Subject: joint actuators for our switch-room service arms

We run the public electricity network in our region. We are preparing a tender for light robot arms that rack breakers and work switches, so that staff can stay outside the room. For these arms we need a hollow rotary joint actuator with its own drive electronics, about 1,500 a year.

Each joint must hold 10 kg at 0.3 m, which we rate at 30 N m continuous, with 66 N m for a second or so. Top speed is 41 rpm. The output must also bear 100 N sideways, 300 mm in front of its face. Play may be 0.1 mm at most at 300 mm. A cable bundle 16 mm across passes through the middle. The joint may be 80 mm in diameter and 80 mm long without plugs, and may weigh 900 g.

The arm's links are fixed. The output link has sixteen M3 bolts on a 50.5 mm circle, in four groups of four at 18 degree steps. The other link has sixteen evenly spaced M2.5 bolts on a 65 mm circle, 13 mm behind the output face. Brackets use sixteen radial M3 screws, 35 mm behind that face.

Supply is 48 V DC with CAN, chained from joint to joint. The arm has the fuse, stop contactor, braking resistor and a 3.6 V backup battery. It parks on a rest, so the joint need not hold a load unpowered. It must know its angle at power-up, even if moved while off.

The rooms are dry but dusty: IP50. Our workshops must be able to change the drive electronics with hand tools.

Bids are scored on price and quality together, so aim for the middle of the market. We assume your usual shop: machining, grinding, sheet metal, moulding and assembly, with outside suppliers for castings, forgings, heat treatment, coatings, electronics, motors and drive parts.

---

## What the arm asks of one joint

- Holding: 10 kg × 9.81 × 0.3 m = 29.4 N m, so 30 N m continuous. The peak is 66 N m.
- Tilting: the output bearing lies 22.3 mm behind the output face. The side load gives 100 N × 0.322 m = 32 N m there.
- Room: the cables take the middle, so every rotating part becomes a ring between the bundle and the outside.

I set the bore at 18 mm, the body at 70 mm in diameter and the length at 72.5 mm.

## Torque round a cable bundle

| Choice | Option | At the brief's limits | Result |
|---|---|---|---|
| Motor | Ring motor on the joint's axis | 12 mm stack, 37 mm stator bore | Chosen |
| | Motor beside the cables | A 20 mm passage and 2 mm walls leave 26 mm. In proportion the stator bore is 16 mm, so equal torque needs 12 × (37/16)² = 64 mm of stack; gear and output bearing add 25 mm | Longer than the joint may be |
| Reduction | Strain wave gear, 101:1 | Gear and output bearing share 25 mm | Chosen |
| | Planetary | A hollow sun of 26 mm in a 70 mm ring gives 1 + 70/26 = 3.7 a stage. Three stages give 50:1 and need twice the motor torque; four take 32 mm at 8 mm each, plus 13 mm of output bearing | Too long, and each mesh adds play |
| Output bearing | Crossed rollers in our own rings | 13 mm high; the rings carry both links' threads | Chosen |
| | Two ball bearings round the link bolts | Even a very thin size is 55 × 68 × 7 mm | It covers the 65 mm bolt circle |
| Angle | Rotor encoder with a backed-up turn counter | One ring and one board | Chosen |
| | Second encoder on the output | It would see gear wind-up and need no battery, but adds a ring and a reader | Left out for price |

There is no brake, because the arm parks on a rest.

## From 48 V to the output

The flexspline has 200 teeth and stands still. The circular spline has 202 and is the output: 202/2 = 101.

| Link in the chain | Needed | Given |
|---|---|---|
| Motor, continuous | 30/(101 × 0.62) = 0.48 N m | 5 A × 0.096 = 0.48 N m |
| Motor, peak | 66/(101 × 0.62) = 1.05 N m | 11 A × 0.096 = 1.06 N m |
| Speed | 41 × 101 = 4,140 rpm | Back voltage 434 rad/s × 0.096 = 42 V, from 48 V |
| Gear | 30 and 66 N m | 30 N m rated; the supplier must confirm the peak |
| Output joint | 66 N m | 44 kN × 0.14 × 25.25 mm = 156 N m by friction |
| Fixed joint | 66 N m | 41.6 kN × 0.14 × 32.5 mm = 189 N m by friction |

The efficiency of 0.62 is assumed. The 44 kN comes from the arm's sixteen M3 bolts, class 12.9 at 1.5 N m, and four low-head M3 screws at 0.6 N m. Those four alone hold about 14 N m, so the joint must not be loaded before its link is bolted on. The 41.6 kN comes from sixteen M2.5 screws, class 12.9 at 1.3 N m.

## An output bearing between two bolt circles

Forty-eight 3 mm rollers run on a 56.4 mm circle, each turned a right angle to the next. About 24 share the tilting load. The worst takes 2 × 32,200/(28.2 × 24) = 95 N axially, or 135 N across its 45 degree race. The side load itself adds about 12 N. Over 2.1 mm of contact that is about 1,300 MPa, against roughly 4,000 MPa for static load on hardened bearing steel.

The outer race is split so that the rollers can be loaded. Its halves centre on ground pilots with 0.01 mm of play, and the lower half centres on the gear's brim in the same way. The dowels sit in 2.1 mm holes and only clock the pieces. Rollers are chosen by grade to remove the 0.01 mm race play.

## A hollow shaft and a slow tube

The motor shaft turns at up to 4,140 rpm, so the cables may not touch it. A tube fixed to the output flange lines it and turns with the output. It is 19.8 mm outside in a 22 mm shaft bore, which leaves 1.1 mm a side; at the tube's seal sleeve the gap narrows to 0.47 mm.

A 25 × 37 × 7 bearing at the rear takes the gear's thrust, estimated at up to 80 N either way. A 30 × 37 × 4 bearing inside the flexspline floats under a wave washer, so it can't fight the rear one. The cam is part of the shaft.

Lip seals at shaft, tube and output, with O-rings at the gear's joints, keep grease in and dust out. An O-ring round the tube and gaskets round the sockets close the rear.

## Electronics behind the motor

The magnet ring has 32 and 31 pole pairs, which fix the rotor's angle within one turn. The backup battery feeds a second chip that counts turns. That chip isn't in the model yet, nor are the driver's controller, gate driver, CAN transceiver and capacitors; room for them must be shown before release.

The driver lies on 5 mm standoffs behind the encoder board. Its six transistors press a 2 mm silicone pad to 1.55 mm against a raised block in the cover. Two identical sockets take power and CAN in and out; a third takes the battery. Three phase leads and two thermistor leads pass a notch in the end plate and plug into the driver. The phase plug bears 15 A a pole against the 11 A peak.

## Pieces, at 1,500 a year

The round metal pieces are turned from bar or tube. Castings would still need every seat machined.

| Piece | Material | Process | What that asks of the shape |
|---|---|---|---|
| Housing | Aluminium 6061-T6 | Turned, drilled, tapped, anodised | Seats open to one end or the other |
| End plate, rear cover | Aluminium 6061-T6 | Turned, milled, anodised | Rounded inside corners |
| Output flange | Aluminium 7075-T6 | Turned, milled | Pilot and tube seat in one chucking |
| Cable tube | Aluminium 6061-T6 | Turned, drilled, reamed, hard anodised | Outside cut while still solid |
| Upper, lower and inner rings | 100Cr6 | Turned, drilled, hardened, ground | Race and pilots reached in one holding |
| Motor shaft | 42CrMo4 | Turned, milled, part hardened, ground | Centre seat milled with the cam |
| Two boards | FR4 | Etched, placed, reflowed | Flat outlines |
| Pad, two gaskets | Silicone | Die cut | One thickness |

Bought: gear set, motor kit, rollers and spacers, ball bearings, seals, wear sleeve, magnet ring, connectors and screws. The output seal is moulded to order.

## Assembly and service

1. Fit oil seal and stator from the rear, then washer and flexspline from the front.
2. Build the output bearing aside and screw it down with the gear's brim. Add the circular spline.
3. Guide in the shaft with front bearing and wave generator, turning it to find the mesh.
4. Support the cam's end; press on the rotor, then the end plate with its bearing.
5. Fit encoder board, standoffs and magnet ring, then flange and tube.
6. Fit the driver, plug in the motor, and close the cover.

Cover and driver are closed rings, so the cable bundle must first be drawn out of the bore. To change the driver, unplug the joint, undo four cover screws, pull two motor plugs and undo four board screws.

## Check against the brief

| Target | Verdict |
|---|---|
| 1,500 a year | Not shown: the processes suit it, but shop hours and suppliers' capacity must be worked out |
| 80 mm diameter, 80 mm long | Met: 70 and 72.5 mm, without plugs |
| 900 g | Met on paper: specified at 805 g, the estimated sum of its pieces; to be weighed |
| 16 mm bundle | Met: 18 mm at the narrowest place |
| 30 N m continuous | To be tested: the torque just suffices at the assumed efficiency, and heating is unproven |
| 66 N m peak | To be tested: the motor just suffices at the assumed efficiency, and the gear's peak is unconfirmed; the bolted joints hold |
| 41 rpm | To be tested under load: back voltage takes 42 of the 48 V |
| 100 N at 300 mm | Met: about 1,300 MPa at the worst roller |
| 0.1 mm play at 300 mm | To be tested: it allows 1.1 arcminutes, and the supplier must state the gear's lost motion |
| Link and bracket patterns | Met in number, circle and height. M3 link bolts find thread from 7.5 to 14.5 mm below the output face; M2.5 and radial screws may enter only 4.5 mm. The buyer must check the bolt lengths |
| 48 V and CAN, chained | Met in part: the sockets chain both, but the CAN transceiver must still be placed. Two joints can run at full continuous load: each draws 6.7 A, and the sockets bear 15 A for the whole chain. The arm's total must be added up; above 15 A it needs another feed |
| Angle at power-up | To be tested; lost if the battery fails |
| IP50 | To be tested; the cover's rim has a close fit but no seal |
| Driver changed with hand tools | Met, but the cable bundle must come out, and the turn count is lost and must be set again |
| Middle price | Not costed; bought sets and shop hours must be priced before the bid |

Two trade-offs and one open hazard remain. The steel rings and shaft weigh 284 g, over a third of the joint's 805 g. Gear wind-up is not measured. Without power, nothing holds the load: the brief allows that, but the stop contactor can open while the arm is out with a breaker. Before release the buyer must accept that the arm then comes down, or order a brake, if one can be found for the 7.5 mm of length and about 95 g that the brief leaves.

design.py (build123d, millimetres) builds the pieces and their assembly, and ends with product, the parts list, where each made piece names the folder of its shop programs. Its other words: bodies: what moves as one, the first standing still; joins: how the copies of a body hold; joints: a tree, each at 0 in the pose drawn; flexible: thin and springy; couples: gears, screws, belts and cables; cables: drawn only; order: each copy with the way it comes from, and how far; show: about six seconds of the product at work; stands: false if it is held, hung or bolted down; mounted: what a wall, door or bench holds; part_of: the larger machine; yearly: how many are made in a year; spec: the ratings, loads, sizes and flows of such a product; drives: what moves each axis; tools: tool points with their payload; unit: two parts of one bought reducer or screw. Part 1 of 2:

FILE: design.py
"""Hollow robot joint actuator, 70 mm: frameless motor, hat-type strain wave gear 101:1, crossed roller
output bearing, multi-turn absolute encoder and CAN servo driver round an 18 mm cable bore."""

from math import acos, atan, cos, degrees, hypot, radians, sin, sqrt, tan

from build123d import *


# ---- Envelope. Every turned piece is built about z, at its height above the rear face.
BODY_D, LENGTH, BORE_D = 70, 72.5, 18
EDGE = 0.3  # edge break and lead-in
SLIP, GROUND_SLIP = 0.02, 0.01  # play of the turned and the ground pilots: comes off the spigot
SKIRT_Z, COVER_Z, HOUSING_Z, BRIM_Z = 4, 20, 43.5, 46.5
SEAM_Z, RING_Z, SPLINE_Z, FLANGE_Z = 51.5, 59.5, 65, 68.5
PITCH = {2: 0.4, 2.5: 0.45, 3: 0.5}
DOWEL_D, DOWEL_FREE = 2, 2.1  # the pilots centre each piece, and the dowels only clock it
DOWEL_M6 = 2.01  # m6 is 2.002 to 2.008, in an H7 hole with retaining compound

# ---- Output flange and cable tube
FLANGE_D, RECESS_D, RECESS_DEPTH, BORE_CHAMFER = 56.5, 41.5, 0.3, 0.7
LINK_PCD, LINK_PLACES, LINK_HOLE_D, HOLE_BREAK = 50.5, 20, 3.3, 0.15  # M3 link bolts
EDGE_SCREWS, EDGE_SCREW_L, EDGE_HEAD_D, EDGE_HEAD_H = 4, 12, 5.5, 1.3
EDGE_POCKET_W, EDGE_POCKET_DEPTH, EDGE_POCKET_R = 6.5, 1.5, 1.5
FLANGE_PILOT_D, FLANGE_PILOT_Z = 43.8, 67
FLANGE_DOWEL_DEPTH = 2.2
TUBE_TOP_Z = 71.3
TUBE_D, TUBE_FREE_D, TUBE_PRESS, TUBE_END_Z = 20, 19.8, 0.04, 0.3
SLEEVE_D, SLEEVE_L = 20.56, 8  # the steel track of the tube seal
SLEEVE_Z = FLANGE_PILOT_Z - SLEEVE_L

# ---- Crossed roller bearing. Its outer race is split at RACE_Z. The halves centre on each other and on the brim by pilots
# that are ground with the race; two screws make the bearing one unit, and the dowels only clock it.
INNER_D, OUTER_BORE_D = 56.4, 57.1
RING_PCD, RING_SCREWS, RING_SCREW_L, RING_HOLE_D = 65, 16, 18, 2.7
RING_POCKET_W, RING_POCKET_DEPTH, RING_POCKET_R, RING_EDGE = 5.4, 2.8, 0.7, 0.2
MOUNT_THREAD, MOUNT_DRILL = 4.5, 5.6  # depth of the M2.5 mounting holes
RACE_Z, RING_PILOT_D, RING_LIP_Z = 50.2, 68.5, SEAM_Z - 0.1  # the lip stays clear, so that the ground faces bear
BRIM_PILOT_D, BRIM_PILOT_Z = 58.6, 47.5
RACE_SCREW_L, RACE_HOLE_D, RACE_SEAT_D, RACE_SEAT_Z, RACE_THREAD, RACE_DRILL = 4, 2.2, 4, 48.7, 3.1, 3.8  # M2
ROLLERS, ROLLER_D, ROLLER_L, ROLLER_PCD = 48, 3, 2.9, 56.4
RACE_PLAY = 0.01  # rollers are chosen by grade to take this up and leave a light preload
SPACER_W, SPACER_R, SPACER_L, SPACER_WEB, RACE_ROOT_R = 2.7, 0.5, 1.7, 0.66, 0.4  # the webs leave 0.5 free in the whole row
RACE_HALF = (ROLLER_D + RACE_PLAY) / sqrt(2)  # half the diagonal of the square raceway
INNER_LAND_D, INNER_LAND_Z, INNER_END_Z = 55.7, 54, 47
INNER_BORE_D, INNER_RELIEF_D, INNER_RELIEF_Z = 44, 48, 54.5
LINK_THREAD, LINK_DRILL = 7, 8.2  # depth of the M3 holes
OUTPUT_SEAL_D, OUTPUT_SEAL_Z, OUTPUT_SEAL_W = 59, 54.4, 1.6
RING_DOWEL_L, RING_DOWEL_Z = 10, 39.5
OUTPUT_DOWEL_L, OUTPUT_DOWEL_Z = 10, 60.2

# ---- Strain wave gear, size 17: 200 teeth on the flexspline, 202 on the circular spline
FLEX_TEETH, SPLINE_TEETH = 200, 202
RATIO = SPLINE_TEETH // (SPLINE_TEETH - FLEX_TEETH)
FLEX_BORE_D, FLEX_WALL, FLEX_TEETH_D, FLEX_TOP_Z = 41.7, 0.25, 42.9, 66.6
DIAPHRAGM_Z, BRIM_BORE_D = 45.5, 58
SPLINE_ROOT_D, SPLINE_PILOT_D = 43.4, 45.8
CAM_D, CAM_LIFT, CAM_PRESS, CAM_Z, CAM_W, CAM_BALLS = 30, 0.21, 0.01, 60.2, 6, 21
CORD, CORD_GROOVE, BRIM_O_RING_D, SPLINE_O_RING_D = 0.8, 0.6, 59, 44.5  # squeezed 25 %
GLAND_W = 1.3  # round the circular spline's nose, in the inner ring's pilot bore; its O-ring fills 65 %
GLAND_Z = CAM_Z - GLAND_W

# ---- Housing
WAIST_D, WAIST_Z, WAIST_TOP_Z, WAIST_R = 65, 23, 31.5, 2
BAND_EDGE = 0.5
SIDE_HOLES, SIDE_HOLE_Z, SIDE_MOUTH_D = 16, 37.5, 3.4  # radial M3 mounting holes; a screw may enter 4.5
SPIGOT_D, SPIGOT_Z = 68, 17.5
WALL_Z, WALL_TOP_Z, WALL_BORE_D, COIL_ROOM_D, COIL_ROOM_CHAMFER = 43, 45.1, 34, 56, 1.5
FRONT_BOSS_D, FRONT_BOSS_Z = 40.4, 53.5  # stands inside the flexspline, and holds oil seal and front bearing
OIL_SEAL, OIL_SEAL_Z = (30, 37, 4), 43.2
RING_THREAD, RING_DRILL, REAR_THREAD, REAR_DRILL = 5.6, 6.5, 4.5, 5.2
REAR_PCD, REAR_SCREWS, REAR_HOLE_D = 64, 4, 2.4  # M2, for end plate and cover in turn
REAR_DOWEL_L, REAR_DOWEL_Z, REAR_DOWEL_ANGLE = 6, 15.3, 247.5

# ---- Frameless motor, 18 slots and 20 poles
STATOR_D, STATOR_BORE_D, STATOR_Z, STACK, SLOTS = 60, 37, 27.5, 12, 18
BACK_IRON, TOOTH_W, TOOTH_TIP, SLOT_MOUTH, BOND = 2.6, 3, 1.2, 1.6, 0.04
COIL_IN_D, COIL_OUT_D, COIL_T, COIL_END, LEAD_Z = 41.4, 53.2, 2, 2.7, 24.5
LEAD_PCD, PHASE_LEAD_ANGLES, PHASE_LEAD_D, THERMISTOR_LEAD_D = 51, (107, 102, 97), 1.5, 0.8  # where W, V and U leave the winding
LEAD_BEND_R, LEAD_STRAIGHT = 4.6, 1
AIR_GAP, POLES, YOKE_D, ROTOR_BORE_D, ROTOR_Z, ROTOR_L = 0.4, 20, 32, 27, 27, 13

# ---- Motor shaft and its bearings. The gear pulls or pushes the shaft with up to 80 N: the rear bearing takes that both ways.
# The front bearing floats in the housing, under 12 N from the wave washer. The cam yields 0.007 at each lobe under the peak torque.
SHAFT_END_Z, SHAFT_BORE_D, CAM_BORE_D = 13.5, 22, 21.5
SHAFT_RELIEF_D, SHAFT_RELIEF_Z, SHAFT_RELIEF_TOP_Z = 24, 28.5, 55
ROTOR_STOP_D, JOURNAL_Z, JOURNAL_RAMP, COLLAR_D = 28.6, 42.5, 0.5, 31.6
JOURNAL_D = OIL_SEAL[0] - 0.2  # the front bearing passes over the seal's track without touching it
REAR_BEARING, REAR_BEARING_Z = (25, 37, 7), 19.5  # 6805
FRONT_BEARING, FRONT_BEARING_Z = (30, 37, 4), 49  # 6706
BEARING_PRESS, BEARING_SLIP, ROTOR_PRESS = 0.01, 0.02, 0.04
TUBE_SEAL_D, TUBE_SEAL_Z, TUBE_SEAL_W, CENTRE_SEAT = 25, 63.4, 2.5, 0.5
KEY_SLOTS, KEY_SLOT_W, KEY_SLOT_DEPTH = 4, 3, 1.5  # a tubular key holds the shaft here while the magnet ring is turned
NUT_D, NUT_PITCH, RUN_OUT_D, RUN_OUT_Z, RUN_OUT_W = 25, 0.5, 24.2, 18.5, 1.3  # M25 x 0.5 for the magnet ring's hub
WAVE_GAP, WAVE_FREE, WAVE_T, WAVE_IN_D, WAVE_OUT_D, WAVES = 0.8, 1.6, 0.3, 34.4, 36.8, 4
WAVE_Z = FRONT_BEARING_Z - WAVE_GAP
MAGNET_RING_D, MAGNET_RING_T, MAGNET_HUB_D = 44.5, 2, 27
SPANNER_PCD, SPANNER_HOLES, SPANNER_HOLE_D, SPANNER_DEPTH = 30, 4, 2.5, 1.2

# ---- End plate and rear cover
PLATE_Z, PLATE_TOP_Z, PLATE_D, PLATE_BOSS_D, PLATE_BOSS_Z, PLATE_LIP_D = 15, 21, 67.8, 40, 26.3, 34.5
PLATE_RECESS_D, PLATE_RECESS_Z, PLATE_SCREW_L = 56, 17.8, 6
PLATE_RELIEF_Z, PLATE_PAD_W, PLATE_CORNER_R = 18.4, 5, 2.2  # the encoder board lies on four pads, 0.6 clear of the rest
LEAD_NOTCH_AT, LEAD_NOTCH_W = (-4.5, 21.5), 16  # the middle of its floor; the motor's leads pass here
SKIRT_TOP_Z = COVER_Z - 0.1  # the skirt stays clear of the housing, so that the screw bosses bear
REAR_FACE_D, FLOOR_T, LEDGE_Z, COVER_CORNER_R = 57, 1.5, 5, 3.2  # the rear face and the cover's inside
COVER_BOSS_D, COVER_SEAT_D, COVER_SEAT_Z, COVER_SCREW_L = 6, 4.2, 5.3, 16
COVER_COLLAR_D, COVER_BORE_D, DUST_CORD, DUST_GROOVE_D, DUST_GROOVE_W = 25, 20.8, 1.5, 22.3, 2
SINK_X, SINK_W, PAD_SIZE, PAD_CORNER_R, PAD_SQUEEZE = 14.5, 22, (9.5, 21, 2), 1, 0.45
PORT_PLAY, PORT_R, GASKET_T, GASKET_LAND, GASKET_GRIP = 0.5, 1.6, 0.5, 0.9, 0.15

# ---- Boards
ENCODER_D, ENCODER_BORE_D, ENCODER_T = 55.8, 27.8, 1
MASTER_TRACK_R, SENSOR_R, SENSOR_SIZE = 20.4, 18.4, (7, 7, 0.9)  # 64 poles of 2 mm; the nonius track lies 4 further in
STANDOFF_PCD, STANDOFFS, STANDOFF_L, STANDOFF_AF, STANDOFF_STUD = 50, 4, 5, 3.2, 4
DRIVER_T, DRIVER_BORE_D, DRIVER_PLAY, BOARD_HOLE_D, BOARD_SCREW_L = 1.6, 22, 0.8, 2.2, 4
ENCODER_Z = PLATE_RECESS_Z - ENCODER_T
DRIVER_Z = ENCODER_Z - STANDOFF_L - DRIVER_T
FET_SIZE, FET_X, FET_Y = (3.3, 3.3, 1), (17, 21.5), (-8, 0, 8)  # high and low side of phases U, V, W
SINK_Z = DRIVER_Z - FET_SIZE[2] - PAD_SIZE[2] + PAD_SQUEEZE
BUS_SOCKET_SIZE, BUS_SOCKET_Y = (14.6, 5.4, 10), (-16.7, -23.5)  # XT30 (2+2), in and out
SHROUD_KEY, SHROUD_R = 1.4, 0.8
BACKUP_SOCKET_SIZE, BACKUP_AT = (8, 6.8, 9.2), (-19.3, 2.4)  # CLIK-Mate 2.0 for the encoder's battery
BUS_PORT = (0, sum(BUS_SOCKET_Y) / 2), (BUS_SOCKET_SIZE[0] + 2 * PORT_PLAY, BUS_SOCKET_SIZE[1] + BUS_SOCKET_Y[0] - BUS_SOCKET_Y[1] + 2 * PORT_PLAY)  # centre, size
BACKUP_PORT = BACKUP_AT, (BACKUP_SOCKET_SIZE[0] + 2 * PORT_PLAY, BACKUP_SOCKET_SIZE[1] + 2 * PORT_PLAY)
BUS_PINS = [(-4.6, 0, 1.8), (0.4, 0, 1.8), (4.9, 1, 0.9), (4.9, -1, 0.9)]  # x, y, hole: 0 V, +48 V, CAN H, CAN L
# The motor's two sockets lie along a chord: their places are (outward, along the chord) in a frame turned by PLUG_ANGLE
PLUG_ANGLE, MOTOR_SOCKET_AT, THERMISTOR_SOCKET_AT = 65, (19, -4.3), (28.3, 8.1)
LEAD_BAY_Y, LEAD_BAY_SIDE, LEAD_BAY_R = 20.8, 11, 1  # the driver's bay: its floor, and its side along the chord
MR30_SIZE, MR30_PITCH, MR30_WALL, MR30_Z, MR30_PIN_D = (11.5, 5.2), 3.5, 0.6, -2.7, 2  # MR30, three poles
MR30_BACK, MR30_SHOULDER, MR30_NOSE, MR30_PLUG_L, MR30_CUP_L, MR30_CUP_D = 4, 8, 6.1, 9, 3, 2.6  # back and shoulder count from the legs
MR30_LEGS = [(k * MR30_PITCH, 0, 1.9) for k in (-1, 0, 1)]  # x, y, hole: W, V, U
MR30_TABS = [(k * 6.5, 5, 1) for k in (-1, 1)]
SH_SIZE, SH_PITCH, SH_PLUG_IN, SH_PLUG_OUT = (4, 4.2, 2.9), 1, 3, 2  # JST SH, two ways
HEADER_X, HEADER_SIZE, HEADER_WAYS, HEADER_PITCH = -24.7, (3, 5.5), 4, 1.27  # 2 x 4 board-to-board
THERMISTOR_X, THERMISTOR_SIZE = 1.5, (3.6, 1.8, 1.2)

# ---- Patterns, in degrees from +x
RING_STEP = 360 / RING_SCREWS
MOUNT_ANGLES = [k * RING_STEP for k in range(RING_SCREWS)]
RING_SCREW_ANGLES = [a + RING_STEP / 2 for a in MOUNT_ANGLES]
SIDE_HOLE_ANGLES = [RING_STEP / 4 + k * 360 / SIDE_HOLES for k in range(SIDE_HOLES)]
RING_DOWEL_ANGLES = [-RING_STEP / 4, 180 - RING_STEP / 4]
LINK_ANGLES = [k * 360 / LINK_PLACES for k in range(LINK_PLACES)]
EDGE_SCREW_ANGLES = [k * 360 / EDGE_SCREWS for k in range(EDGE_SCREWS)]
OUTPUT_DOWEL_ANGLES = [45, 225]
RACE_SCREW_ANGLES = [90, 270]  # each under a mounting hole
# The odd one keys the cover: any other way round, a boss meets the driver's rim 4.8 early and no screw can catch
COVER_SCREW_ANGLES = [0, 120, 180, 270]
PLATE_SCREW_ANGLES = [45 + k * 360 / REAR_SCREWS for k in range(REAR_SCREWS)]
STANDOFF_ANGLES = [45 + k * 360 / STANDOFFS for k in range(STANDOFFS)]
ROLLER_ANGLES = [k * 360 / ROLLERS for k in range(ROLLERS)]
SPACER_ANGLES = [a + 180 / ROLLERS for a in ROLLER_ANGLES]

UP, DOWN = (Align.CENTER, Align.CENTER, Align.MIN), (Align.CENTER, Align.CENTER, Align.MAX)
MOTOR_SOCKET, THERMISTOR_SOCKET = (Rot(Z=PLUG_ANGLE) * Pos(*at) for at in (MOTOR_SOCKET_AT, THERMISTOR_SOCKET_AT))  # on the driver; their mouths face +y


def on_circle(pcd, angles, z=0):
    return [(pcd / 2 * cos(radians(a)), pcd / 2 * sin(radians(a)), z) for a in angles]


def broken(corners):
    """An outline (r, z, radius of the arc that ends there) from corners (diameter, z) or (diameter, z, break).
    A positive break is a chamfer; a negative one rounds a square corner, with a positive radius where the outline turns left."""
    points, outline = [Vector(c[0] / 2, c[1]) for c in corners], []
    for k, (corner, at) in enumerate(zip(corners, points)):
        size = corner[2] if len(corner) > 2 else 0
        back, ahead = (points[k - 1] - at).normalized(), (points[(k + 1) % len(points)] - at).normalized()
        start, end = at + back * abs(size), at + ahead * abs(size)
        outline.append((start.X, start.Y, 0))
        if size:
            outline.append((end.X, end.Y, min(size, 0) * (1 if back.cross(ahead).Z > 0 else -1)))
    return outline


def half_section(corners):
    """The half section of a turned piece, ready to revolve about z."""
    outline = broken(corners)
    with BuildSketch(Plane.XZ) as sketch:
        with BuildLine():
            for start, end in zip(outline, outline[1:] + outline[:1]):
                RadiusArc(start[:2], end[:2], -end[2]) if end[2] else Line(start[:2], end[:2])
        make_face()
    return sketch.sketch


def ring_section(inner_d, outer_d, z, width, edge=None):
    corners = [(inner_d, z), (outer_d, z), (outer_d, z + width), (inner_d, z + width)]
    return half_section([(*c, edge) if edge else c for c in corners])


def blind_hole(d, depth, core_d=None, drill_depth=None):
    """A hole down from z = 0 that ends in a 118 degree drill point; below a thread or a reamed length it has the drill's size."""
    core_d, drill_depth = core_d or d, drill_depth or depth
    step = [(d, -depth), (core_d, -depth)] if core_d < d else []
    point = core_d / 2 / tan(radians(59))
    with BuildPart() as hole:
        revolve(half_section([(0, 0), (d, 0), *step, (core_d, -drill_depth), (0, -drill_depth - point)]), Axis.Z)
    return hole.part


def tapped_hole(size, depth, drill_depth):
    return blind_hole(size, depth, size - PITCH[size], drill_depth)


def countersink(mouth_d):
    """The 90 degree mouth of a hole that goes down from z = 0."""
    with BuildPart() as cone:
        revolve(half_section([(0, -mouth_d / 2), (mouth_d + 1, 0.5), (0, 0.5)]), Axis.Z)
    return cone.part


def dowel_hole(depth):
    return blind_hole(DOWEL_D, depth, DOWEL_D - 0.1, depth + 0.6)


def pocketed_rim(d, pcd, angles, width, mouth_r):
    """A disc with screw pockets that open to its rim through rounded mouths."""
    with BuildSketch() as sketch:
        Circle(d / 2)
        with PolarLocations(pcd / 2, len(angles), angles[0]):
            Circle(width / 2, mode=Mode.SUBTRACT)
            Rectangle(width, width, align=(Align.MIN, Align.CENTER), mode=Mode.SUBTRACT)
        seam = Vector(d / 2, 0)
        fillet([v for v in sketch.vertices() if hypot(v.X, v.Y) > d / 2 - 0.01 and (Vector(v) - seam).length > 0.01], mouth_r)
    return sketch.sketch


# ================================================================ made pieces

FRONT_SEAT_D = FRONT_BEARING[1] + BEARING_SLIP
HOUSING_SECTION = [
    (STATOR_D, SPIGOT_Z, EDGE), (SPIGOT_D - 2 * SLIP, SPIGOT_Z, EDGE), (SPIGOT_D - 2 * SLIP, COVER_Z),
    (BODY_D, COVER_Z, EDGE), (BODY_D, WAIST_Z, EDGE), (WAIST_D, WAIST_Z, -WAIST_R), (WAIST_D, WAIST_TOP_Z, -WAIST_R),
    (BODY_D, WAIST_TOP_Z, EDGE), (BODY_D, HOUSING_Z, BAND_EDGE),
    (BRIM_BORE_D - SLIP, HOUSING_Z), (BRIM_BORE_D - SLIP, WALL_TOP_Z, EDGE),
    (FRONT_BOSS_D, WALL_TOP_Z), (FRONT_BOSS_D, FRONT_BOSS_Z, EDGE), (FRONT_SEAT_D, FRONT_BOSS_Z, EDGE), (FRONT_SEAT_D, WAVE_Z),
    (WALL_BORE_D, WAVE_Z), (WALL_BORE_D, OIL_SEAL_Z + OIL_SEAL[2]), (OIL_SEAL[1], OIL_SEAL_Z + OIL_SEAL[2]), (OIL_SEAL[1], WALL_Z, EDGE),
    (COIL_ROOM_D, WALL_Z, COIL_ROOM_CHAMFER), (COIL_ROOM_D, STATOR_Z + STACK), (STATOR_D, STATOR_Z + STACK),
]


def make_housing():
    with BuildPart() as housing:
        revolve(half_section(HOUSING_SECTION), Axis.Z)
        with Locations(on_circle(RING_PCD, RING_SCREW_ANGLES, HOUSING_Z)):
            add(tapped_hole(2.5, RING_THREAD, RING_DRILL), mode=Mode.SUBTRACT)
        with Locations(on_circle(RING_PCD, RING_DOWEL_ANGLES, HOUSING_Z)):
            add(dowel_hole(HOUSING_Z - RING_DOWEL_Z), mode=Mode.SUBTRACT)
        with Locations(on_circle(REAR_PCD, COVER_SCREW_ANGLES + PLATE_SCREW_ANGLES, SPIGOT_Z)):
            add(tapped_hole(2, REAR_THREAD, REAR_DRILL), rotation=(180, 0, 0), mode=Mode.SUBTRACT)
        with Locations(on_circle(REAR_PCD, [REAR_DOWEL_ANGLE], SPIGOT_Z)):
            add(dowel_hole(REAR_DOWEL_Z + REAR_DOWEL_L - SPIGOT_Z), rotation=(180, 0, 0), mode=Mode.SUBTRACT)
        # The radial holes end on the stator's back iron, clear of the winding.
        with Locations((0, 0, SIDE_HOLE_Z)), PolarLocations(BODY_D / 2, SIDE_HOLES, SIDE_HOLE_ANGLES[0]):
            Cylinder(3 / 2, BODY_D - STATOR_D + 1, rotation=(0, 90, 0), mode=Mode.SUBTRACT)
            add(countersink(SIDE_MOUTH_D), rotation=(0, 90, 0), mode=Mode.SUBTRACT)
    return housing.part


END_PLATE_SECTION = [
    (PLATE_RECESS_D, PLATE_Z, EDGE), (PLATE_D, PLATE_Z, EDGE), (PLATE_D, SPIGOT_Z),
    (STATOR_D - SLIP, SPIGOT_Z), (STATOR_D - SLIP, PLATE_TOP_Z, EDGE), (PLATE_BOSS_D, PLATE_TOP_Z), (PLATE_BOSS_D, PLATE_BOSS_Z, EDGE),
    (REAR_BEARING[1] + BOND, PLATE_BOSS_Z, EDGE), (REAR_BEARING[1] + BOND, REAR_BEARING_Z),
    (PLATE_LIP_D, REAR_BEARING_Z), (PLATE_LIP_D, PLATE_RECESS_Z), (PLATE_RECESS_D, PLATE_RECESS_Z),
]


def plate_relief():
    """The floor of the plate's recess, less the pads under the standoffs."""
    wall_r = PLATE_RECESS_D / 2
    with BuildSketch() as sketch:
        Circle(wall_r)
        with PolarLocations(STANDOFF_PCD / 2, STANDOFFS, STANDOFF_ANGLES[0]):
            Circle(PLATE_PAD_W / 2, mode=Mode.SUBTRACT)
            Rectangle(PLATE_PAD_W, PLATE_PAD_W, align=(Align.MIN, Align.CENTER), mode=Mode.SUBTRACT)
        fillet([v for v in sketch.vertices() if hypot(v.X, v.Y) > wall_r - 0.01], PLATE_CORNER_R)
    return sketch.sketch


def lead_notch():
    with BuildSketch() as sketch, Locations(LEAD_NOTCH_AT):
        RectangleRounded(LEAD_NOTCH_W, BODY_D / 2 - LEAD_NOTCH_AT[1] + PLATE_CORNER_R, PLATE_CORNER_R, align=(Align.CENTER, Align.MIN))
    return sketch.sketch


def dowel_slot():
    """Open to the plate's rim: its flanks clock the plate, and no thin wall stands outside the dowel."""
    with BuildSketch() as sketch:
        SlotCenterPoint(*(on_circle(d, [REAR_DOWEL_ANGLE])[0][:2] for d in (PLATE_D, REAR_PCD)), DOWEL_FREE)
    return sketch.sketch


def make_end_plate():
    with BuildPart() as plate:
        revolve(half_section(END_PLATE_SECTION), Axis.Z)
        extrude(Pos(Z=PLATE_RECESS_Z) * plate_relief(), PLATE_RELIEF_Z - PLATE_RECESS_Z, dir=(0, 0, 1), mode=Mode.SUBTRACT)
        extrude(Pos(Z=PLATE_Z) * lead_notch(), PLATE_TOP_Z - PLATE_Z, dir=(0, 0, 1), mode=Mode.SUBTRACT)
        with Locations(on_circle(REAR_PCD, COVER_SCREW_ANGLES + PLATE_SCREW_ANGLES, SPIGOT_Z)):
            Hole(REAR_HOLE_D / 2)
        extrude(Pos(Z=PLATE_Z) * dowel_slot(), SPIGOT_Z - PLATE_Z, dir=(0, 0, 1), mode=Mode.SUBTRACT)
        with Locations(on_circle(STANDOFF_PCD, STANDOFF_ANGLES, PLATE_TOP_Z)):
            Hole(2 / 2)  # M2
    return plate.part


DUST_GROOVE_Z = (LEDGE_Z - DUST_GROOVE_W) / 2
COVER_SECTION = [
    (COVER_BORE_D, 0, EDGE), (REAR_FACE_D, 0), (BODY_D, SKIRT_Z), (BODY_D, SKIRT_TOP_Z, EDGE),
    (SPIGOT_D, SKIRT_TOP_Z, EDGE), (SPIGOT_D, PLATE_Z), (REAR_FACE_D, PLATE_Z), (REAR_FACE_D, SINK_Z),
    (COVER_COLLAR_D + 2, SINK_Z), (COVER_COLLAR_D + 2, LEDGE_Z), (COVER_BORE_D, LEDGE_Z, EDGE),
]


def cover_room(inset=0, sink=False):
    """The room inside the cover's skirt, between its screw bosses."""
    wall_r = SPIGOT_D / 2 - inset
    with BuildSketch() as sketch:
        Circle(wall_r)
        with Locations(on_circle(REAR_PCD, COVER_SCREW_ANGLES)):
            Circle(COVER_BOSS_D / 2 + inset, mode=Mode.SUBTRACT)
        if sink:
            with Locations((SINK_X, 0)):
                Rectangle(BODY_D, SINK_W, align=(Align.MIN, Align.CENTER), mode=Mode.SUBTRACT)
        fillet([v for v in sketch.vertices() if hypot(v.X, v.Y) > wall_r - 0.01], COVER_CORNER_R - inset)
    return sketch.sketch


def cover_well():
    """The deepest part of the cover, round the collar and the heat sink."""
    with BuildSketch() as sketch:
        Circle(REAR_FACE_D / 2)
        Circle(COVER_COLLAR_D / 2, mode=Mode.SUBTRACT)
        Rectangle(BODY_D, SINK_W, align=(Align.MIN, Align.CENTER), mode=Mode.SUBTRACT)
        fillet([v for v in sketch.vertices() if v.X > 0], COVER_CORNER_R)
    return sketch.sketch


def cover_port(centre, size, land=0):
    with BuildSketch() as sketch, Locations(centre):
        RectangleRounded(size[0] + 2 * land, size[1] + 2 * land, PORT_R + land)
    return sketch.sketch


def make_rear_cover():
    with BuildPart() as cover:
        revolve(half_section(COVER_SECTION), Axis.Z)
        revolve(ring_section(BORE_D, DUST_GROOVE_D, DUST_GROOVE_Z, DUST_GROOVE_W), Axis.Z, mode=Mode.SUBTRACT)
        for outline, floor in ((cover_room(), SINK_Z), (cover_room(sink=True), LEDGE_Z), (cover_well(), FLOOR_T),
                               (cover_port(*BUS_PORT), 0), (cover_port(*BACKUP_PORT), 0)):
            extrude(Pos(Z=floor) * outline, PLATE_Z - floor, dir=(0, 0, 1), mode=Mode.SUBTRACT)
        with Locations(on_circle(REAR_PCD, COVER_SCREW_ANGLES)):
            Cylinder(COVER_SEAT_D / 2, COVER_SEAT_Z, align=UP, mode=Mode.SUBTRACT)
            Cylinder(REAR_HOLE_D / 2, PLATE_Z, align=UP, mode=Mode.SUBTRACT)
    return cover.part


FLANGE_SECTION = [
    (TUBE_D, FLANGE_PILOT_Z, EDGE), (FLANGE_PILOT_D - SLIP, FLANGE_PILOT_Z, EDGE),
    (FLANGE_PILOT_D - SLIP, FLANGE_Z), (FLANGE_D, FLANGE_Z, RING_EDGE), (FLANGE_D, LENGTH),
    (RECESS_D, LENGTH), (RECESS_D - 2 * RECESS_DEPTH, LENGTH - RECESS_DEPTH),
    (BORE_D, LENGTH - RECESS_DEPTH, BORE_CHAMFER), (BORE_D, TUBE_TOP_Z), (TUBE_D, TUBE_TOP_Z),
]


def cut_screw_pockets(part, rim, d, top, depth, edge):
    """Sinks the pockets of a rim into the top of a turned part, and chamfers the edge that results."""
    with BuildPart() as crown:
        extrude(Pos(Z=top - depth) * rim, depth, dir=(0, 0, 1))
        chamfer(crown.edges().group_by(Axis.Z)[-1], edge)
    with BuildPart() as waste:
        with Locations((0, 0, top - depth)):
            Cylinder(d / 2 + 1, depth + 1, align=UP)
        add(crown.part, mode=Mode.SUBTRACT)
    return part - waste.part


def make_output_flange():
    with BuildPart() as blank:
        revolve(half_section(FLANGE_SECTION), Axis.Z)
    rim = pocketed_rim(FLANGE_D, LINK_PCD, EDGE_SCREW_ANGLES, EDGE_POCKET_W, EDGE_POCKET_R)
    with BuildPart() as flange:
        add(cut_screw_pockets(blank.part, rim, FLANGE_D, LENGTH, EDGE_POCKET_DEPTH, EDGE))
        with Locations(on_circle(LINK_PCD, LINK_ANGLES, LENGTH)):
            CounterSinkHole(LINK_HOLE_D / 2, LINK_HOLE_D / 2 + HOLE_BREAK, counter_sink_angle=90)
        with Locations(on_circle(LINK_PCD, OUTPUT_DOWEL_ANGLES, FLANGE_Z)):
            add(blind_hole(DOWEL_FREE, FLANGE_DOWEL_DEPTH), rotation=(180, 0, 0), mode=Mode.SUBTRACT)
    return flange.part


TUBE_SECTION = [
    (BORE_D, TUBE_END_Z, RING_EDGE), (TUBE_FREE_D, TUBE_END_Z, EDGE), (TUBE_FREE_D, SLEEVE_Z - 1), (TUBE_D + TUBE_PRESS, SLEEVE_Z - 0.5),
    (TUBE_D + TUBE_PRESS, TUBE_TOP_Z, EDGE), (BORE_D, TUBE_TOP_Z, RING_EDGE),
]


def make_cable_tube():
    with BuildPart() as tube:
        revolve(half_section(TUBE_SECTION), Axis.Z)
    return tube.part


OUTER_APEX_D, INNER_APEX_D = ROLLER_PCD + 2 * RACE_HALF, ROLLER_PCD - 2 * RACE_HALF
OUTER_FLANK, INNER_FLANK = (OUTER_APEX_D - OUTER_BORE_D) / 2, (INNER_LAND_D - INNER_APEX_D) / 2
RING_SPIGOT_D, BRIM_RECESS_Z = RING_PILOT_D - GROUND_SLIP, BRIM_PILOT_Z + 0.1
UPPER_RING_SECTION = [
    (OUTER_APEX_D, RACE_Z), (RING_SPIGOT_D, RACE_Z, HOLE_BREAK), (RING_SPIGOT_D, SEAM_Z), (BODY_D, SEAM_Z, RING_EDGE), (BODY_D, RING_Z),
    (OUTER_BORE_D, RING_Z, RING_EDGE), (OUTER_BORE_D, RACE_Z + OUTER_FLANK),
]
LOWER_RING_SECTION = [
    (BRIM_PILOT_D, BRIM_Z, HOLE_BREAK), (BODY_D, BRIM_Z, RING_EDGE), (BODY_D, RING_LIP_Z, RING_EDGE), (RING_PILOT_D, RING_LIP_Z, EDGE), (RING_PILOT_D, RACE_Z),
    (OUTER_APEX_D, RACE_Z), (OUTER_BORE_D, RACE_Z - OUTER_FLANK), (OUTER_BORE_D, BRIM_RECESS_Z), (BRIM_PILOT_D, BRIM_RECESS_Z),
]
INNER_RING_SECTION = [
    (INNER_RELIEF_D, INNER_END_Z, EDGE), (INNER_LAND_D, INNER_END_Z, EDGE), (INNER_LAND_D, RACE_Z - INNER_FLANK),
    (INNER_APEX_D, RACE_Z, -RACE_ROOT_R), (INNER_LAND_D, RACE_Z + INNER_FLANK), (INNER_LAND_D, INNER_LAND_Z - EDGE), (INNER_D, INNER_LAND_Z),
    (INNER_D, SPLINE_Z, EDGE), (SPLINE_PILOT_D, SPLINE_Z, EDGE), (SPLINE_PILOT_D, GLAND_Z), (INNER_BORE_D, GLAND_Z),
    (INNER_BORE_D, INNER_RELIEF_Z + (INNER_RELIEF_D - INNER_BORE_D) / 2), (INNER_RELIEF_D, INNER_RELIEF_Z),
]


def make_upper_outer_ring():
    with BuildPart() as blank:
        revolve(half_section(UPPER_RING_SECTION), Axis.Z)
        revolve(ring_section(INNER_D, OUTPUT_SEAL_D, OUTPUT_SEAL_Z, OUTPUT_SEAL_W), Axis.Z, mode=Mode.SUBTRACT)
    rim = pocketed_rim(BODY_D, RING_PCD, RING_SCREW_ANGLES, RING_POCKET_W, RING_POCKET_R)
    with BuildPart() as ring:
        add(cut_screw_pockets(blank.part, rim, BODY_D, RING_Z, RING_POCKET_DEPTH, RING_EDGE))
        with Locations(on_circle(RING_PCD, RING_SCREW_ANGLES, RING_Z)):
            Hole(RING_HOLE_D / 2)
        with Locations(on_circle(RING_PCD, MOUNT_ANGLES, RING_Z)):
            add(tapped_hole(2.5, MOUNT_THREAD, MOUNT_DRILL), mode=Mode.SUBTRACT)
            add(countersink(2.5 + 2 * HOLE_BREAK), mode=Mode.SUBTRACT)
        with Locations(on_circle(RING_PCD, RACE_SCREW_ANGLES, RACE_Z)):
            add(tapped_hole(2, RACE_THREAD, RACE_DRILL), rotation=(180, 0, 0), mode=Mode.SUBTRACT)
    return ring.part


def make_lower_outer_ring():
    with BuildPart() as ring:
        revolve(half_section(LOWER_RING_SECTION), Axis.Z)
        for angles, d in ((RING_SCREW_ANGLES, RING_HOLE_D), (RING_DOWEL_ANGLES, DOWEL_FREE), (RACE_SCREW_ANGLES, RACE_HOLE_D)):
            with Locations(on_circle(RING_PCD, angles, RACE_Z)):
                Hole(d / 2)
        with Locations(on_circle(RING_PCD, RACE_SCREW_ANGLES, BRIM_Z)):
            Cylinder(RACE_SEAT_D / 2, RACE_SEAT_Z - BRIM_Z, align=UP, mode=Mode.SUBTRACT)
    return ring.part


def make_inner_ring():
    with BuildPart() as ring:
        revolve(half_section(INNER_RING_SECTION), Axis.Z)
        with Locations(on_circle(LINK_PCD, LINK_ANGLES, SPLINE_Z)):
            add(tapped_hole(3, LINK_THREAD, LINK_DRILL), mode=Mode.SUBTRACT)
        with Locations(on_circle(LINK_PCD, OUTPUT_DOWEL_ANGLES, SPLINE_Z)):
            add(dowel_hole(SPLINE_Z - OUTPUT_DOWEL_Z), mode=Mode.SUBTRACT)
    return ring.part


SHAFT_TOP_Z, SHOULDER_Z, COLLAR_Z = CAM_Z + CAM_W, REAR_BEARING_Z + REAR_BEARING[2], FRONT_BEARING_Z + FRONT_BEARING[2]
THREAD_D, BEARING_SEAT_D, ROTOR_SEAT_D = NUT_D - 0.05, REAR_BEARING[0] + BEARING_PRESS, ROTOR_BORE_D + ROTOR_PRESS
FRONT_JOURNAL_D = FRONT_BEARING[0] + BEARING_PRESS
SHAFT_SECTION = [
    (SHAFT_BORE_D, SHAFT_END_Z, EDGE), (THREAD_D, SHAFT_END_Z, EDGE), (THREAD_D, RUN_OUT_Z),
    (BEARING_SEAT_D, RUN_OUT_Z + RUN_OUT_W), (BEARING_SEAT_D, SHOULDER_Z), (ROTOR_SEAT_D, SHOULDER_Z, EDGE), (ROTOR_SEAT_D, ROTOR_Z + ROTOR_L),
    (ROTOR_STOP_D, ROTOR_Z + ROTOR_L), (JOURNAL_D, JOURNAL_Z), (JOURNAL_D, FRONT_BEARING_Z - JOURNAL_RAMP), (FRONT_JOURNAL_D, FRONT_BEARING_Z),
    (FRONT_JOURNAL_D, COLLAR_Z), (COLLAR_D, COLLAR_Z), (COLLAR_D, SHAFT_TOP_Z),
    (TUBE_SEAL_D, SHAFT_TOP_Z, CENTRE_SEAT), (TUBE_SEAL_D, TUBE_SEAL_Z), (CAM_BORE_D, TUBE_SEAL_Z, EDGE),
    (CAM_BORE_D, SHAFT_RELIEF_TOP_Z), (SHAFT_BORE_D, SHAFT_RELIEF_TOP_Z),
]


def cam_oval(d=CAM_D + CAM_PRESS):
    # The cam is finish-milled with the centre seat on which the shaft is then ground; a gear maker has a cam grinder
    with BuildSketch() as sketch:
        Ellipse(d / 2 + CAM_LIFT, d / 2 - CAM_LIFT)
    return sketch.sketch


def make_motor_shaft():
    with BuildPart() as shaft:
        revolve(half_section(SHAFT_SECTION), Axis.Z)
        revolve(ring_section(RUN_OUT_D, COLLAR_D, RUN_OUT_Z, RUN_OUT_W), Axis.Z, mode=Mode.SUBTRACT)
        revolve(ring_section(BORE_D, SHAFT_RELIEF_D, SHAFT_RELIEF_Z, SHAFT_RELIEF_TOP_Z - SHAFT_RELIEF_Z), Axis.Z, mode=Mode.SUBTRACT)
        with BuildSketch(Plane.XY.offset(CAM_Z)):
            Circle(COLLAR_D)
            add(cam_oval(), mode=Mode.SUBTRACT)
        extrude(amount=CAM_W, mode=Mode.SUBTRACT)
        chamfer(shaft.faces().sort_by(Axis.Z)[-1].outer_wire().edges(), EDGE)
        with Locations((0, 0, SHAFT_END_Z)), PolarLocations(NUT_D / 2, KEY_SLOTS):
            Box(2 * KEY_SLOT_W, KEY_SLOT_W, KEY_SLOT_DEPTH, align=UP, mode=Mode.SUBTRACT)
    return shaft.part


def make_thermal_pad():
    with BuildPart() as pad:
        with BuildSketch():
            RectangleRounded(*PAD_SIZE[:2], PAD_CORNER_R)
        extrude(amount=PAD_SIZE[2])
    return pad.part


def shroud(inset):
    """The outline of a bus socket, keyed by its chamfered end."""
    with BuildSketch() as sketch:
        Rectangle(BUS_SOCKET_SIZE[0] - 2 * inset, BUS_SOCKET_SIZE[1] - 2 * inset)
        chamfer(sketch.vertices().group_by(Axis.X)[0], SHROUD_KEY - inset / 2)
        fillet(sketch.vertices().group_by(Axis.X)[-1], SHROUD_R - inset)
    return sketch.sketch


def make_port_gasket():
    """Lies on the cover's floor and hugs both sockets, so that dust can't pass them."""
    with BuildPart() as gasket:
        with BuildSketch():
            add(cover_port(*BUS_PORT, GASKET_LAND))
            with Locations([(0, y) for y in BUS_SOCKET_Y]):
                add(shroud(GASKET_GRIP), mode=Mode.SUBTRACT)
        extrude(amount=GASKET_T)
    return gasket.part


def backup_shroud(inset):
    with BuildSketch() as sketch:
        RectangleRounded(BACKUP_SOCKET_SIZE[0] - 2 * inset, BACKUP_SOCKET_SIZE[1] - 2 * inset, SHROUD_R - inset)
    return sketch.sketch


def make_backup_gasket():
    with BuildPart() as gasket:
        with BuildSketch():
            add(cover_port((0, 0), BACKUP_PORT[1], GASKET_LAND))
            add(backup_shroud(GASKET_GRIP), mode=Mode.SUBTRACT)
        extrude(amount=GASKET_T)
    return gasket.part


def lead_bay():
    """The leads rise here from their plugs. The bay runs on into the notch for the cover's odd boss."""
    with BuildSketch() as sketch:
        with Locations((REAR_PCD / 2 * cos(radians(COVER_SCREW_ANGLES[1])), LEAD_BAY_Y)):
            Rectangle(BODY_D, BODY_D / 2, align=Align.MIN)
        with Locations(Rot(Z=PLUG_ANGLE) * Pos(0, LEAD_BAY_SIDE)):
            Rectangle(2 * BODY_D, BODY_D, align=(Align.CENTER, Align.MIN), mode=Mode.INTERSECT)
        fillet(sketch.vertices().group_by(Axis.Y)[0], LEAD_BAY_R)
    return sketch.sketch


def driver_outline():
    with BuildSketch() as sketch:
        add(cover_room(DRIVER_PLAY))
        add(lead_bay(), mode=Mode.SUBTRACT)
        Circle(DRIVER_BORE_D / 2, mode=Mode.SUBTRACT)
    return sketch.sketch


def make_driver_board():
    with BuildPart() as board:
        extrude(driver_outline(), DRIVER_T, dir=(0, 0, 1))
        with Locations(on_circle(STANDOFF_PCD, STANDOFF_ANGLES)):
            Hole(BOARD_HOLE_D / 2)
        for x, y, d in BUS_PINS:
            with Locations([(x, y + socket_y) for socket_y in BUS_SOCKET_Y]):
                Hole(d / 2)
        for x, y, d in MR30_LEGS + MR30_TABS:
            with Locations(MOTOR_SOCKET * Pos(x, y)):
                Hole(d / 2)
    return board.part


def encoder_outline():
    with BuildSketch() as sketch:
        Circle(ENCODER_D / 2)
        with Locations(LEAD_NOTCH_AT):
            RectangleRounded(LEAD_NOTCH_W, BODY_D, LEAD_BAY_R, align=(Align.CENTER, Align.MIN), mode=Mode.SUBTRACT)
        Circle(ENCODER_BORE_D / 2, mode=Mode.SUBTRACT)
    return sketch.sketch


def make_encoder_board():
    with BuildPart() as board:
        extrude(encoder_outline(), ENCODER_T, dir=(0, 0, 1))
        with Locations(on_circle(STANDOFF_PCD, STANDOFF_ANGLES)):
            Hole(BOARD_HOLE_D / 2)
    return board.part

# ================================================================ bought pieces

def make_flexspline():
    """Hat type. Its brim has an O-ring groove in each face, and a ground pilot for the output bearing.
    Its bore stays round at the diaphragm, so the wave generator can only enter at the toothed end."""
    # It is drawn all round as it stands over the cam's lobes, spread by their lift, and without its teeth
    wall_d, knee, top, spread = FLEX_BORE_D + 2 * FLEX_WALL, 1.2, DIAPHRAGM_Z + FLEX_WALL, 2 * CAM_LIFT
    pilot_d, groove_d, cone_z = BRIM_PILOT_D - GROUND_SLIP, BRIM_O_RING_D + 2 * CORD + 0.4, top + 2 * knee
    with BuildPart() as spline:
        revolve(half_section([
            (FLEX_BORE_D, DIAPHRAGM_Z, -knee - FLEX_WALL), (BRIM_BORE_D, DIAPHRAGM_Z), (BRIM_BORE_D, HOUSING_Z + CORD_GROOVE),
            (groove_d, HOUSING_Z + CORD_GROOVE), (groove_d, HOUSING_Z), (BODY_D, HOUSING_Z, EDGE), (BODY_D, BRIM_Z, BAND_EDGE),
            (groove_d, BRIM_Z), (groove_d, BRIM_Z - CORD_GROOVE), (pilot_d, BRIM_Z - CORD_GROOVE), (pilot_d, BRIM_PILOT_Z, EDGE),
            (OUTER_BORE_D, BRIM_PILOT_Z), (OUTER_BORE_D, top), (wall_d, top, -knee), (wall_d, cone_z), (wall_d + spread, CAM_Z - 1),
            (FLEX_TEETH_D + spread, CAM_Z), (FLEX_TEETH_D + spread, FLEX_TOP_Z, EDGE), (FLEX_BORE_D + spread, FLEX_TOP_Z),
            (FLEX_BORE_D + spread, CAM_Z - 1), (FLEX_BORE_D, cone_z)]), Axis.Z)
        with Locations(on_circle(RING_PCD, RING_SCREW_ANGLES, BRIM_Z)):
            Hole(RING_HOLE_D / 2)
        with Locations(on_circle(RING_PCD, RING_DOWEL_ANGLES, BRIM_Z)):
            Hole(DOWEL_FREE / 2)
    return spline.part


def make_circular_spline():
    """Its nose, behind the teeth, carries an O-ring into the inner ring's pilot bore."""
    # Its bore is drawn at the roots of its teeth
    groove_d, pilot_d, nose_d = SPLINE_O_RING_D + 2 * CORD + 0.2, SPLINE_PILOT_D - GROUND_SLIP, SPLINE_PILOT_D - 2 * CORD_GROOVE
    with BuildPart() as spline:
        revolve(half_section([
            (SPLINE_ROOT_D, GLAND_Z + 0.1, HOLE_BREAK), (nose_d, GLAND_Z + 0.1), (nose_d, CAM_Z), (pilot_d, CAM_Z, HOLE_BREAK), (pilot_d, SPLINE_Z),
            (FLANGE_D, SPLINE_Z, RING_EDGE), (FLANGE_D, FLANGE_Z, RING_EDGE), (groove_d, FLANGE_Z), (groove_d, FLANGE_Z - CORD_GROOVE),
            (FLANGE_PILOT_D, FLANGE_Z - CORD_GROOVE), (FLANGE_PILOT_D, FLANGE_PILOT_Z - 0.2), (SPLINE_ROOT_D, FLANGE_PILOT_Z - 0.2)]), Axis.Z)
        with Locations(on_circle(LINK_PCD, LINK_ANGLES, FLANGE_Z)):
            Hole(LINK_HOLE_D / 2)
        with Locations(on_circle(LINK_PCD, OUTPUT_DOWEL_ANGLES, FLANGE_Z)):
            Hole(DOWEL_FREE / 2)
    return spline.part


def make_wave_generator():
    """The flexible ball bearing, as the cam bends it: two thin rings, balls and a comb cage. Its girth is that of the flexspline's bore."""
    # Only the inner ring turns with the cam; the outer one stays with the flexspline
    outer_d, race, ball_d = FLEX_BORE_D - GROUND_SLIP, 1.1, 4
    ball_r = (CAM_D + outer_d) / 4
    with BuildPart() as bearing:
        for inside, outside, z, width in ((CAM_D, CAM_D + 2 * race, 0, CAM_W), (outer_d - 2 * race, outer_d, 0, CAM_W), (2 * ball_r - 1.4, 2 * ball_r + 1.4, 0.4, 1.6)):
            with BuildSketch(Plane.XY.offset(z)):
                add(cam_oval(outside))
                add(cam_oval(inside), mode=Mode.SUBTRACT)
            extrude(amount=width)
        turns = [radians((k + 0.5) * 360 / CAM_BALLS) for k in range(CAM_BALLS)]
        with Locations([((ball_r + CAM_LIFT) * cos(t), (ball_r - CAM_LIFT) * sin(t), CAM_W / 2) for t in turns]):
            Sphere(ball_d / 2)
    return bearing.part


def make_stator():
    slot_r, tip_r = STATOR_D / 2 - BACK_IRON, STATOR_BORE_D / 2 + TOOTH_TIP
    with BuildPart() as stator:
        with BuildSketch():
            Circle((STATOR_D - BOND) / 2)
            Circle(slot_r, mode=Mode.SUBTRACT)
            Circle(tip_r)
            with PolarLocations((slot_r + tip_r) / 2, SLOTS):
                Rectangle(slot_r - tip_r + 1, TOOTH_W)
            Circle(STATOR_BORE_D / 2, mode=Mode.SUBTRACT)
            with PolarLocations(tip_r, SLOTS, 180 / SLOTS):
                Rectangle(4 * TOOTH_TIP, SLOT_MOUTH, mode=Mode.SUBTRACT)
        extrude(amount=STACK)
    return stator.part


def make_winding():
    """One coil on each tooth, and the potted ring that joins them into three phases."""
    with BuildPart() as coil:
        with BuildSketch(Plane.YZ.offset(COIL_IN_D / 2)), Locations((0, STACK / 2)):
            RectangleRounded(TOOTH_W + 2 * COIL_T, STACK + 2 * COIL_END, COIL_END)
            Rectangle(TOOTH_W, STACK, mode=Mode.SUBTRACT)
        extrude(amount=(COIL_OUT_D - COIL_IN_D) / 2)
    with BuildPart() as winding:
        revolve(ring_section(COIL_IN_D + 4, COIL_OUT_D + 1, LEAD_Z - STATOR_Z, 1), Axis.Z)
        with PolarLocations(0, SLOTS):
            add(coil.part)
    return winding.part


def make_rotor():
    with BuildPart() as rotor:
        with BuildSketch(Plane.XY.offset((ROTOR_L - STACK) / 2)):
            Circle(STATOR_BORE_D / 2 - AIR_GAP)
            with PolarLocations(STATOR_BORE_D / 2, POLES):
                Rectangle(STATOR_BORE_D - YOKE_D + 1, 0.9, mode=Mode.SUBTRACT)
            Circle(YOKE_D / 2 - 1, mode=Mode.SUBTRACT)
        extrude(amount=STACK)
        revolve(ring_section(ROTOR_BORE_D, YOKE_D, 0, ROTOR_L, EDGE), Axis.Z)
    return rotor.part


def make_plain_ring(inner_d, outer_d, width, edge=None):
    with BuildPart() as ring:
        revolve(ring_section(inner_d, outer_d, 0, width, edge), Axis.Z)
    return ring.part


def make_bearing_rings(bore, outside, width):
    split = bore + 0.32 * (outside - bore)
    return make_plain_ring(bore, split, width, 0.2), make_plain_ring(split + 0.5, outside, width, 0.2)


def make_lip_seal(shaft_d, outer_d, width):
    """A rubber-covered case with one lip that leans toward +z and is stretched over the shaft."""
    t, lip_d = min((outer_d - shaft_d) / 6, 0.7), shaft_d - 0.2
    with BuildPart() as seal:
        revolve(half_section([
            (shaft_d + 2 * t, 0), (outer_d, 0), (outer_d, width), (outer_d - 2 * t, width), (outer_d - 2 * t, t), (shaft_d + 3 * t, t),
            (lip_d + 2 * t, 0.8 * width), (lip_d, 0.8 * width), (lip_d, 0.65 * width)]), Axis.Z)
    return seal.part


def make_o_ring(bore, cord):
    with BuildPart() as ring:
        Torus((bore + cord) / 2, cord / 2)
    return ring.part


def make_wave_washer():
    """Drawn a tenth into each face that it presses on."""
    height = WAVE_GAP + 0.2 - WAVE_T
    rims = [Edge.make_spline([Vector(d / 2 * cos(radians(a)), d / 2 * sin(radians(a)), height / 2 * (1 + cos(radians(WAVES * a))) - 0.1)
                              for a in range(0, 360, 10)], periodic=True) for d in (WAVE_IN_D, WAVE_OUT_D)]
    with BuildPart() as washer:
        add(Solid.extrude(Face.make_surface_from_curves(*rims), (0, 0, WAVE_T)))
    return washer.part


MAGNET_HUB_L = REAR_BEARING_Z - SHAFT_END_Z


def make_magnet_ring():
    """Its hub is the rear bearing's lock nut. A pin spanner turns it against the key in the shaft's slots, which frees the encoder board."""
    with BuildPart() as ring:
        revolve(half_section([(NUT_D, 0), (MAGNET_RING_D, 0), (MAGNET_RING_D, MAGNET_RING_T), (MAGNET_HUB_D, MAGNET_RING_T),
                              (MAGNET_HUB_D, MAGNET_HUB_L), (NUT_D, MAGNET_HUB_L, EDGE)]), Axis.Z)
        with PolarLocations(SPANNER_PCD / 2, SPANNER_HOLES):
            Cylinder(SPANNER_HOLE_D / 2, SPANNER_DEPTH, align=UP, mode=Mode.SUBTRACT)
    return ring.part


def make_roller():
    with BuildPart() as roller:
        Cylinder(ROLLER_D / 2, ROLLER_L)
        chamfer(roller.edges().filter_by(GeomType.CIRCLE), 0.25)
    return roller.part


def make_roller_spacer():
    """Square like the raceway, and cupped on both faces, crosswise, to the rollers on either side."""
    with BuildPart() as spacer:
        with BuildSketch(Plane.XZ):
            RectangleRounded(SPACER_W, SPACER_W, SPACER_R, rotation=45)
        extrude(amount=SPACER_L / 2, both=True)
        for side in (-1, 1):
            with Locations((0, side * (ROLLER_D + SPACER_WEB) / 2, 0)):
                Cylinder(ROLLER_D / 2, 2 * SPACER_W, rotation=(0, side * 45, 0), mode=Mode.SUBTRACT)
    return spacer.part


def make_wear_sleeve():
    """Its tapered rear end leads into the seal."""
    with BuildPart() as sleeve:
        revolve(half_section([(TUBE_D, 0), (TUBE_D + 0.2, 0), (SLEEVE_D, 0.7), (SLEEVE_D, SLEEVE_L), (TUBE_D, SLEEVE_L)]), Axis.Z)
    return sleeve.part


def make_socket_screw(size, length, head_d, head_h, key):
    with BuildPart() as screw:
        revolve(half_section([(0, -length), (size, -length, 0.12 * size), (size, 0), (head_d, 0), (head_d, head_h, 0.1 * head_h), (0, head_h)]), Axis.Z)
        with BuildSketch(Plane.XY.offset(head_h)):
            RegularPolygon(key / 2, 6, major_radius=False)
        extrude(amount=-0.55 * size, mode=Mode.SUBTRACT)
    return screw.part


def make_dowel(length):
    with BuildPart() as pin:
        Cylinder(DOWEL_M6 / 2, length, align=UP)
        chamfer(pin.edges().filter_by(GeomType.CIRCLE), 0.2)
    return pin.part


def make_standoff():
    with BuildPart() as standoff:
        with BuildSketch():
            RegularPolygon(STANDOFF_AF / 2, 6, major_radius=False)
        extrude(amount=-STANDOFF_L)
        Cylinder(2 / 2, STANDOFF_STUD, align=UP)
        with Locations((0, 0, -STANDOFF_L)):
            Cylinder(2 / 2, STANDOFF_L - 1.5, align=UP, mode=Mode.SUBTRACT)
    return standoff.part


def make_block(size):
    """A chip or a bead that hangs under z = 0."""
    with BuildPart() as block:
        Box(*size, align=DOWN)
    return block.part


def make_bus_socket():
    """XT30 (2+2): two power pins and two signal pins in a shroud."""
    height = BUS_SOCKET_SIZE[2]
    with BuildPart() as socket:
        for wall, z, mode in ((0, 0, Mode.ADD), (0.6, 3, Mode.SUBTRACT)):
            extrude(Pos(Z=-z) * shroud(wall), height - z, dir=(0, 0, -1), mode=mode)
        for x, y, d in BUS_PINS:
            with Locations((x, y, DRIVER_T + 0.8)):
                Cylinder(d / 2 - 0.1, height + DRIVER_T - 0.5, align=DOWN)
    return socket.part


def make_backup_socket():
    """Two pins in a shroud, with a channel for the plug's latch that keys it."""
    length, width, height = BACKUP_SOCKET_SIZE
    with BuildPart() as socket:
        extrude(backup_shroud(0), height, dir=(0, 0, -1))
        with BuildSketch(Plane.XY.offset(-height)):
            Rectangle(length - 2, width / 2)
            Rectangle(length / 2, width / 2 - 0.6, align=(Align.CENTER, Align.MAX))
        extrude(amount=height - 3, mode=Mode.SUBTRACT)
        with GridLocations(2, 0, 2, 1):
            Box(0.4, 0.8, height - 2, align=DOWN)
    return socket.part


def mr30_section(y, inset=0):
    """The outline of the motor's plug and socket, keyed by its chamfered end."""
    with BuildSketch(Plane.XZ.offset(-y)) as sketch:
        with Locations((0, MR30_Z)):
            Rectangle(MR30_SIZE[0] - 2 * inset, MR30_SIZE[1] - 2 * inset)
        chamfer(sketch.vertices().group_by(Axis.X)[0], SHROUD_KEY - inset / 2)
        fillet(sketch.vertices().group_by(Axis.X)[-1], SHROUD_R - inset)
    return sketch.sketch


def mr30_poles(y, d):
    with BuildSketch(Plane.XZ.offset(-y)) as sketch, Locations([(x, MR30_Z) for x, _, _ in MR30_LEGS]):
        Circle(d / 2)
    return sketch.sketch


def make_motor_socket():
    """MR30, right-angle: three sleeves in a nose, on bent legs, and a solder tab at each side."""
    tip = DRIVER_T + 0.5
    with BuildPart() as socket:
        extrude(mr30_section(MR30_BACK), MR30_SHOULDER - MR30_BACK, dir=(0, 1, 0))
        extrude(mr30_section(MR30_SHOULDER, MR30_WALL + 0.05), MR30_NOSE, dir=(0, 1, 0))
        extrude(mr30_poles(MR30_SHOULDER, MR30_PIN_D - 0.03), MR30_NOSE, dir=(0, 1, 0), mode=Mode.SUBTRACT)  # its sleeves grip the pins
        extrude(mr30_poles(-MR30_PIN_D / 2, MR30_PIN_D), MR30_BACK + MR30_PIN_D / 2, dir=(0, 1, 0))
        with Locations([(x, y, 0) for x, y, _ in MR30_TABS]):
            Box(2, 2, -MR30_Z, align=DOWN)
        for x, y, d in MR30_LEGS + MR30_TABS:
            with Locations((x, y, tip)):
                Cylinder(d / 2 - 0.1, tip - MR30_Z, align=DOWN)
    return socket.part


def make_motor_plug():
    """MR30: three pins in a shroud, and three sleeved solder cups."""
    with BuildPart() as plug:
        extrude(mr30_section(MR30_SHOULDER), MR30_PLUG_L, dir=(0, 1, 0))
        extrude(mr30_section(MR30_SHOULDER, MR30_WALL), MR30_NOSE + 0.1, dir=(0, 1, 0), mode=Mode.SUBTRACT)
        extrude(mr30_poles(MR30_SHOULDER + 1, MR30_PIN_D), MR30_NOSE, dir=(0, 1, 0))
        extrude(mr30_poles(MR30_SHOULDER + MR30_PLUG_L, MR30_CUP_D), MR30_CUP_L, dir=(0, 1, 0))
    return plug.part


def thermistor_plug_body(play):
    """The part of the thermistor's plug that enters its socket; a rib on each side keys it."""
    width, depth, height = SH_SIZE
    with BuildPart() as body:
        with Locations((0, (depth - SH_PLUG_IN) / 2, -height / 2)):
            Box(width - 1.4 + 2 * play, SH_PLUG_IN, height - 1 + 2 * play)
            with Locations((0, 0, -0.5)):
                Box(width - 0.8 + 2 * play, SH_PLUG_IN, 0.5 + 2 * play)
    return body.part


def make_thermistor_socket():
    with BuildPart() as socket:
        Box(*SH_SIZE, align=DOWN)
        add(thermistor_plug_body(-0.015), mode=Mode.SUBTRACT)  # its contacts grip the plug
        with Locations((0, -SH_SIZE[1] / 2, 0)), GridLocations(SH_PITCH, 0, 2, 1):
            Box(0.3, 1.4, 0.6, align=DOWN)
        with Locations((0, SH_SIZE[1] / 2 - 0.8, 0)), GridLocations(SH_SIZE[0], 0, 2, 1):  # solder tabs
            Box(0.7, 1.6, SH_SIZE[2] / 2, align=DOWN)
    return socket.part


def make_thermistor_plug():
    width, depth, height = SH_SIZE
    with BuildPart() as plug:
        add(thermistor_plug_body(0))
        with Locations((0, (depth + SH_PLUG_OUT) / 2, -height / 2)):
            Box(width, SH_PLUG_OUT, height - 0.2)
    return plug.part


def make_encoder_header():
    with BuildPart() as header:
        Box(*HEADER_SIZE, 1.5, align=DOWN)
        with GridLocations(HEADER_PITCH, HEADER_PITCH, 2, HEADER_WAYS):
            Box(0.4, 0.4, STANDOFF_L - 1, align=DOWN)
    return header.part
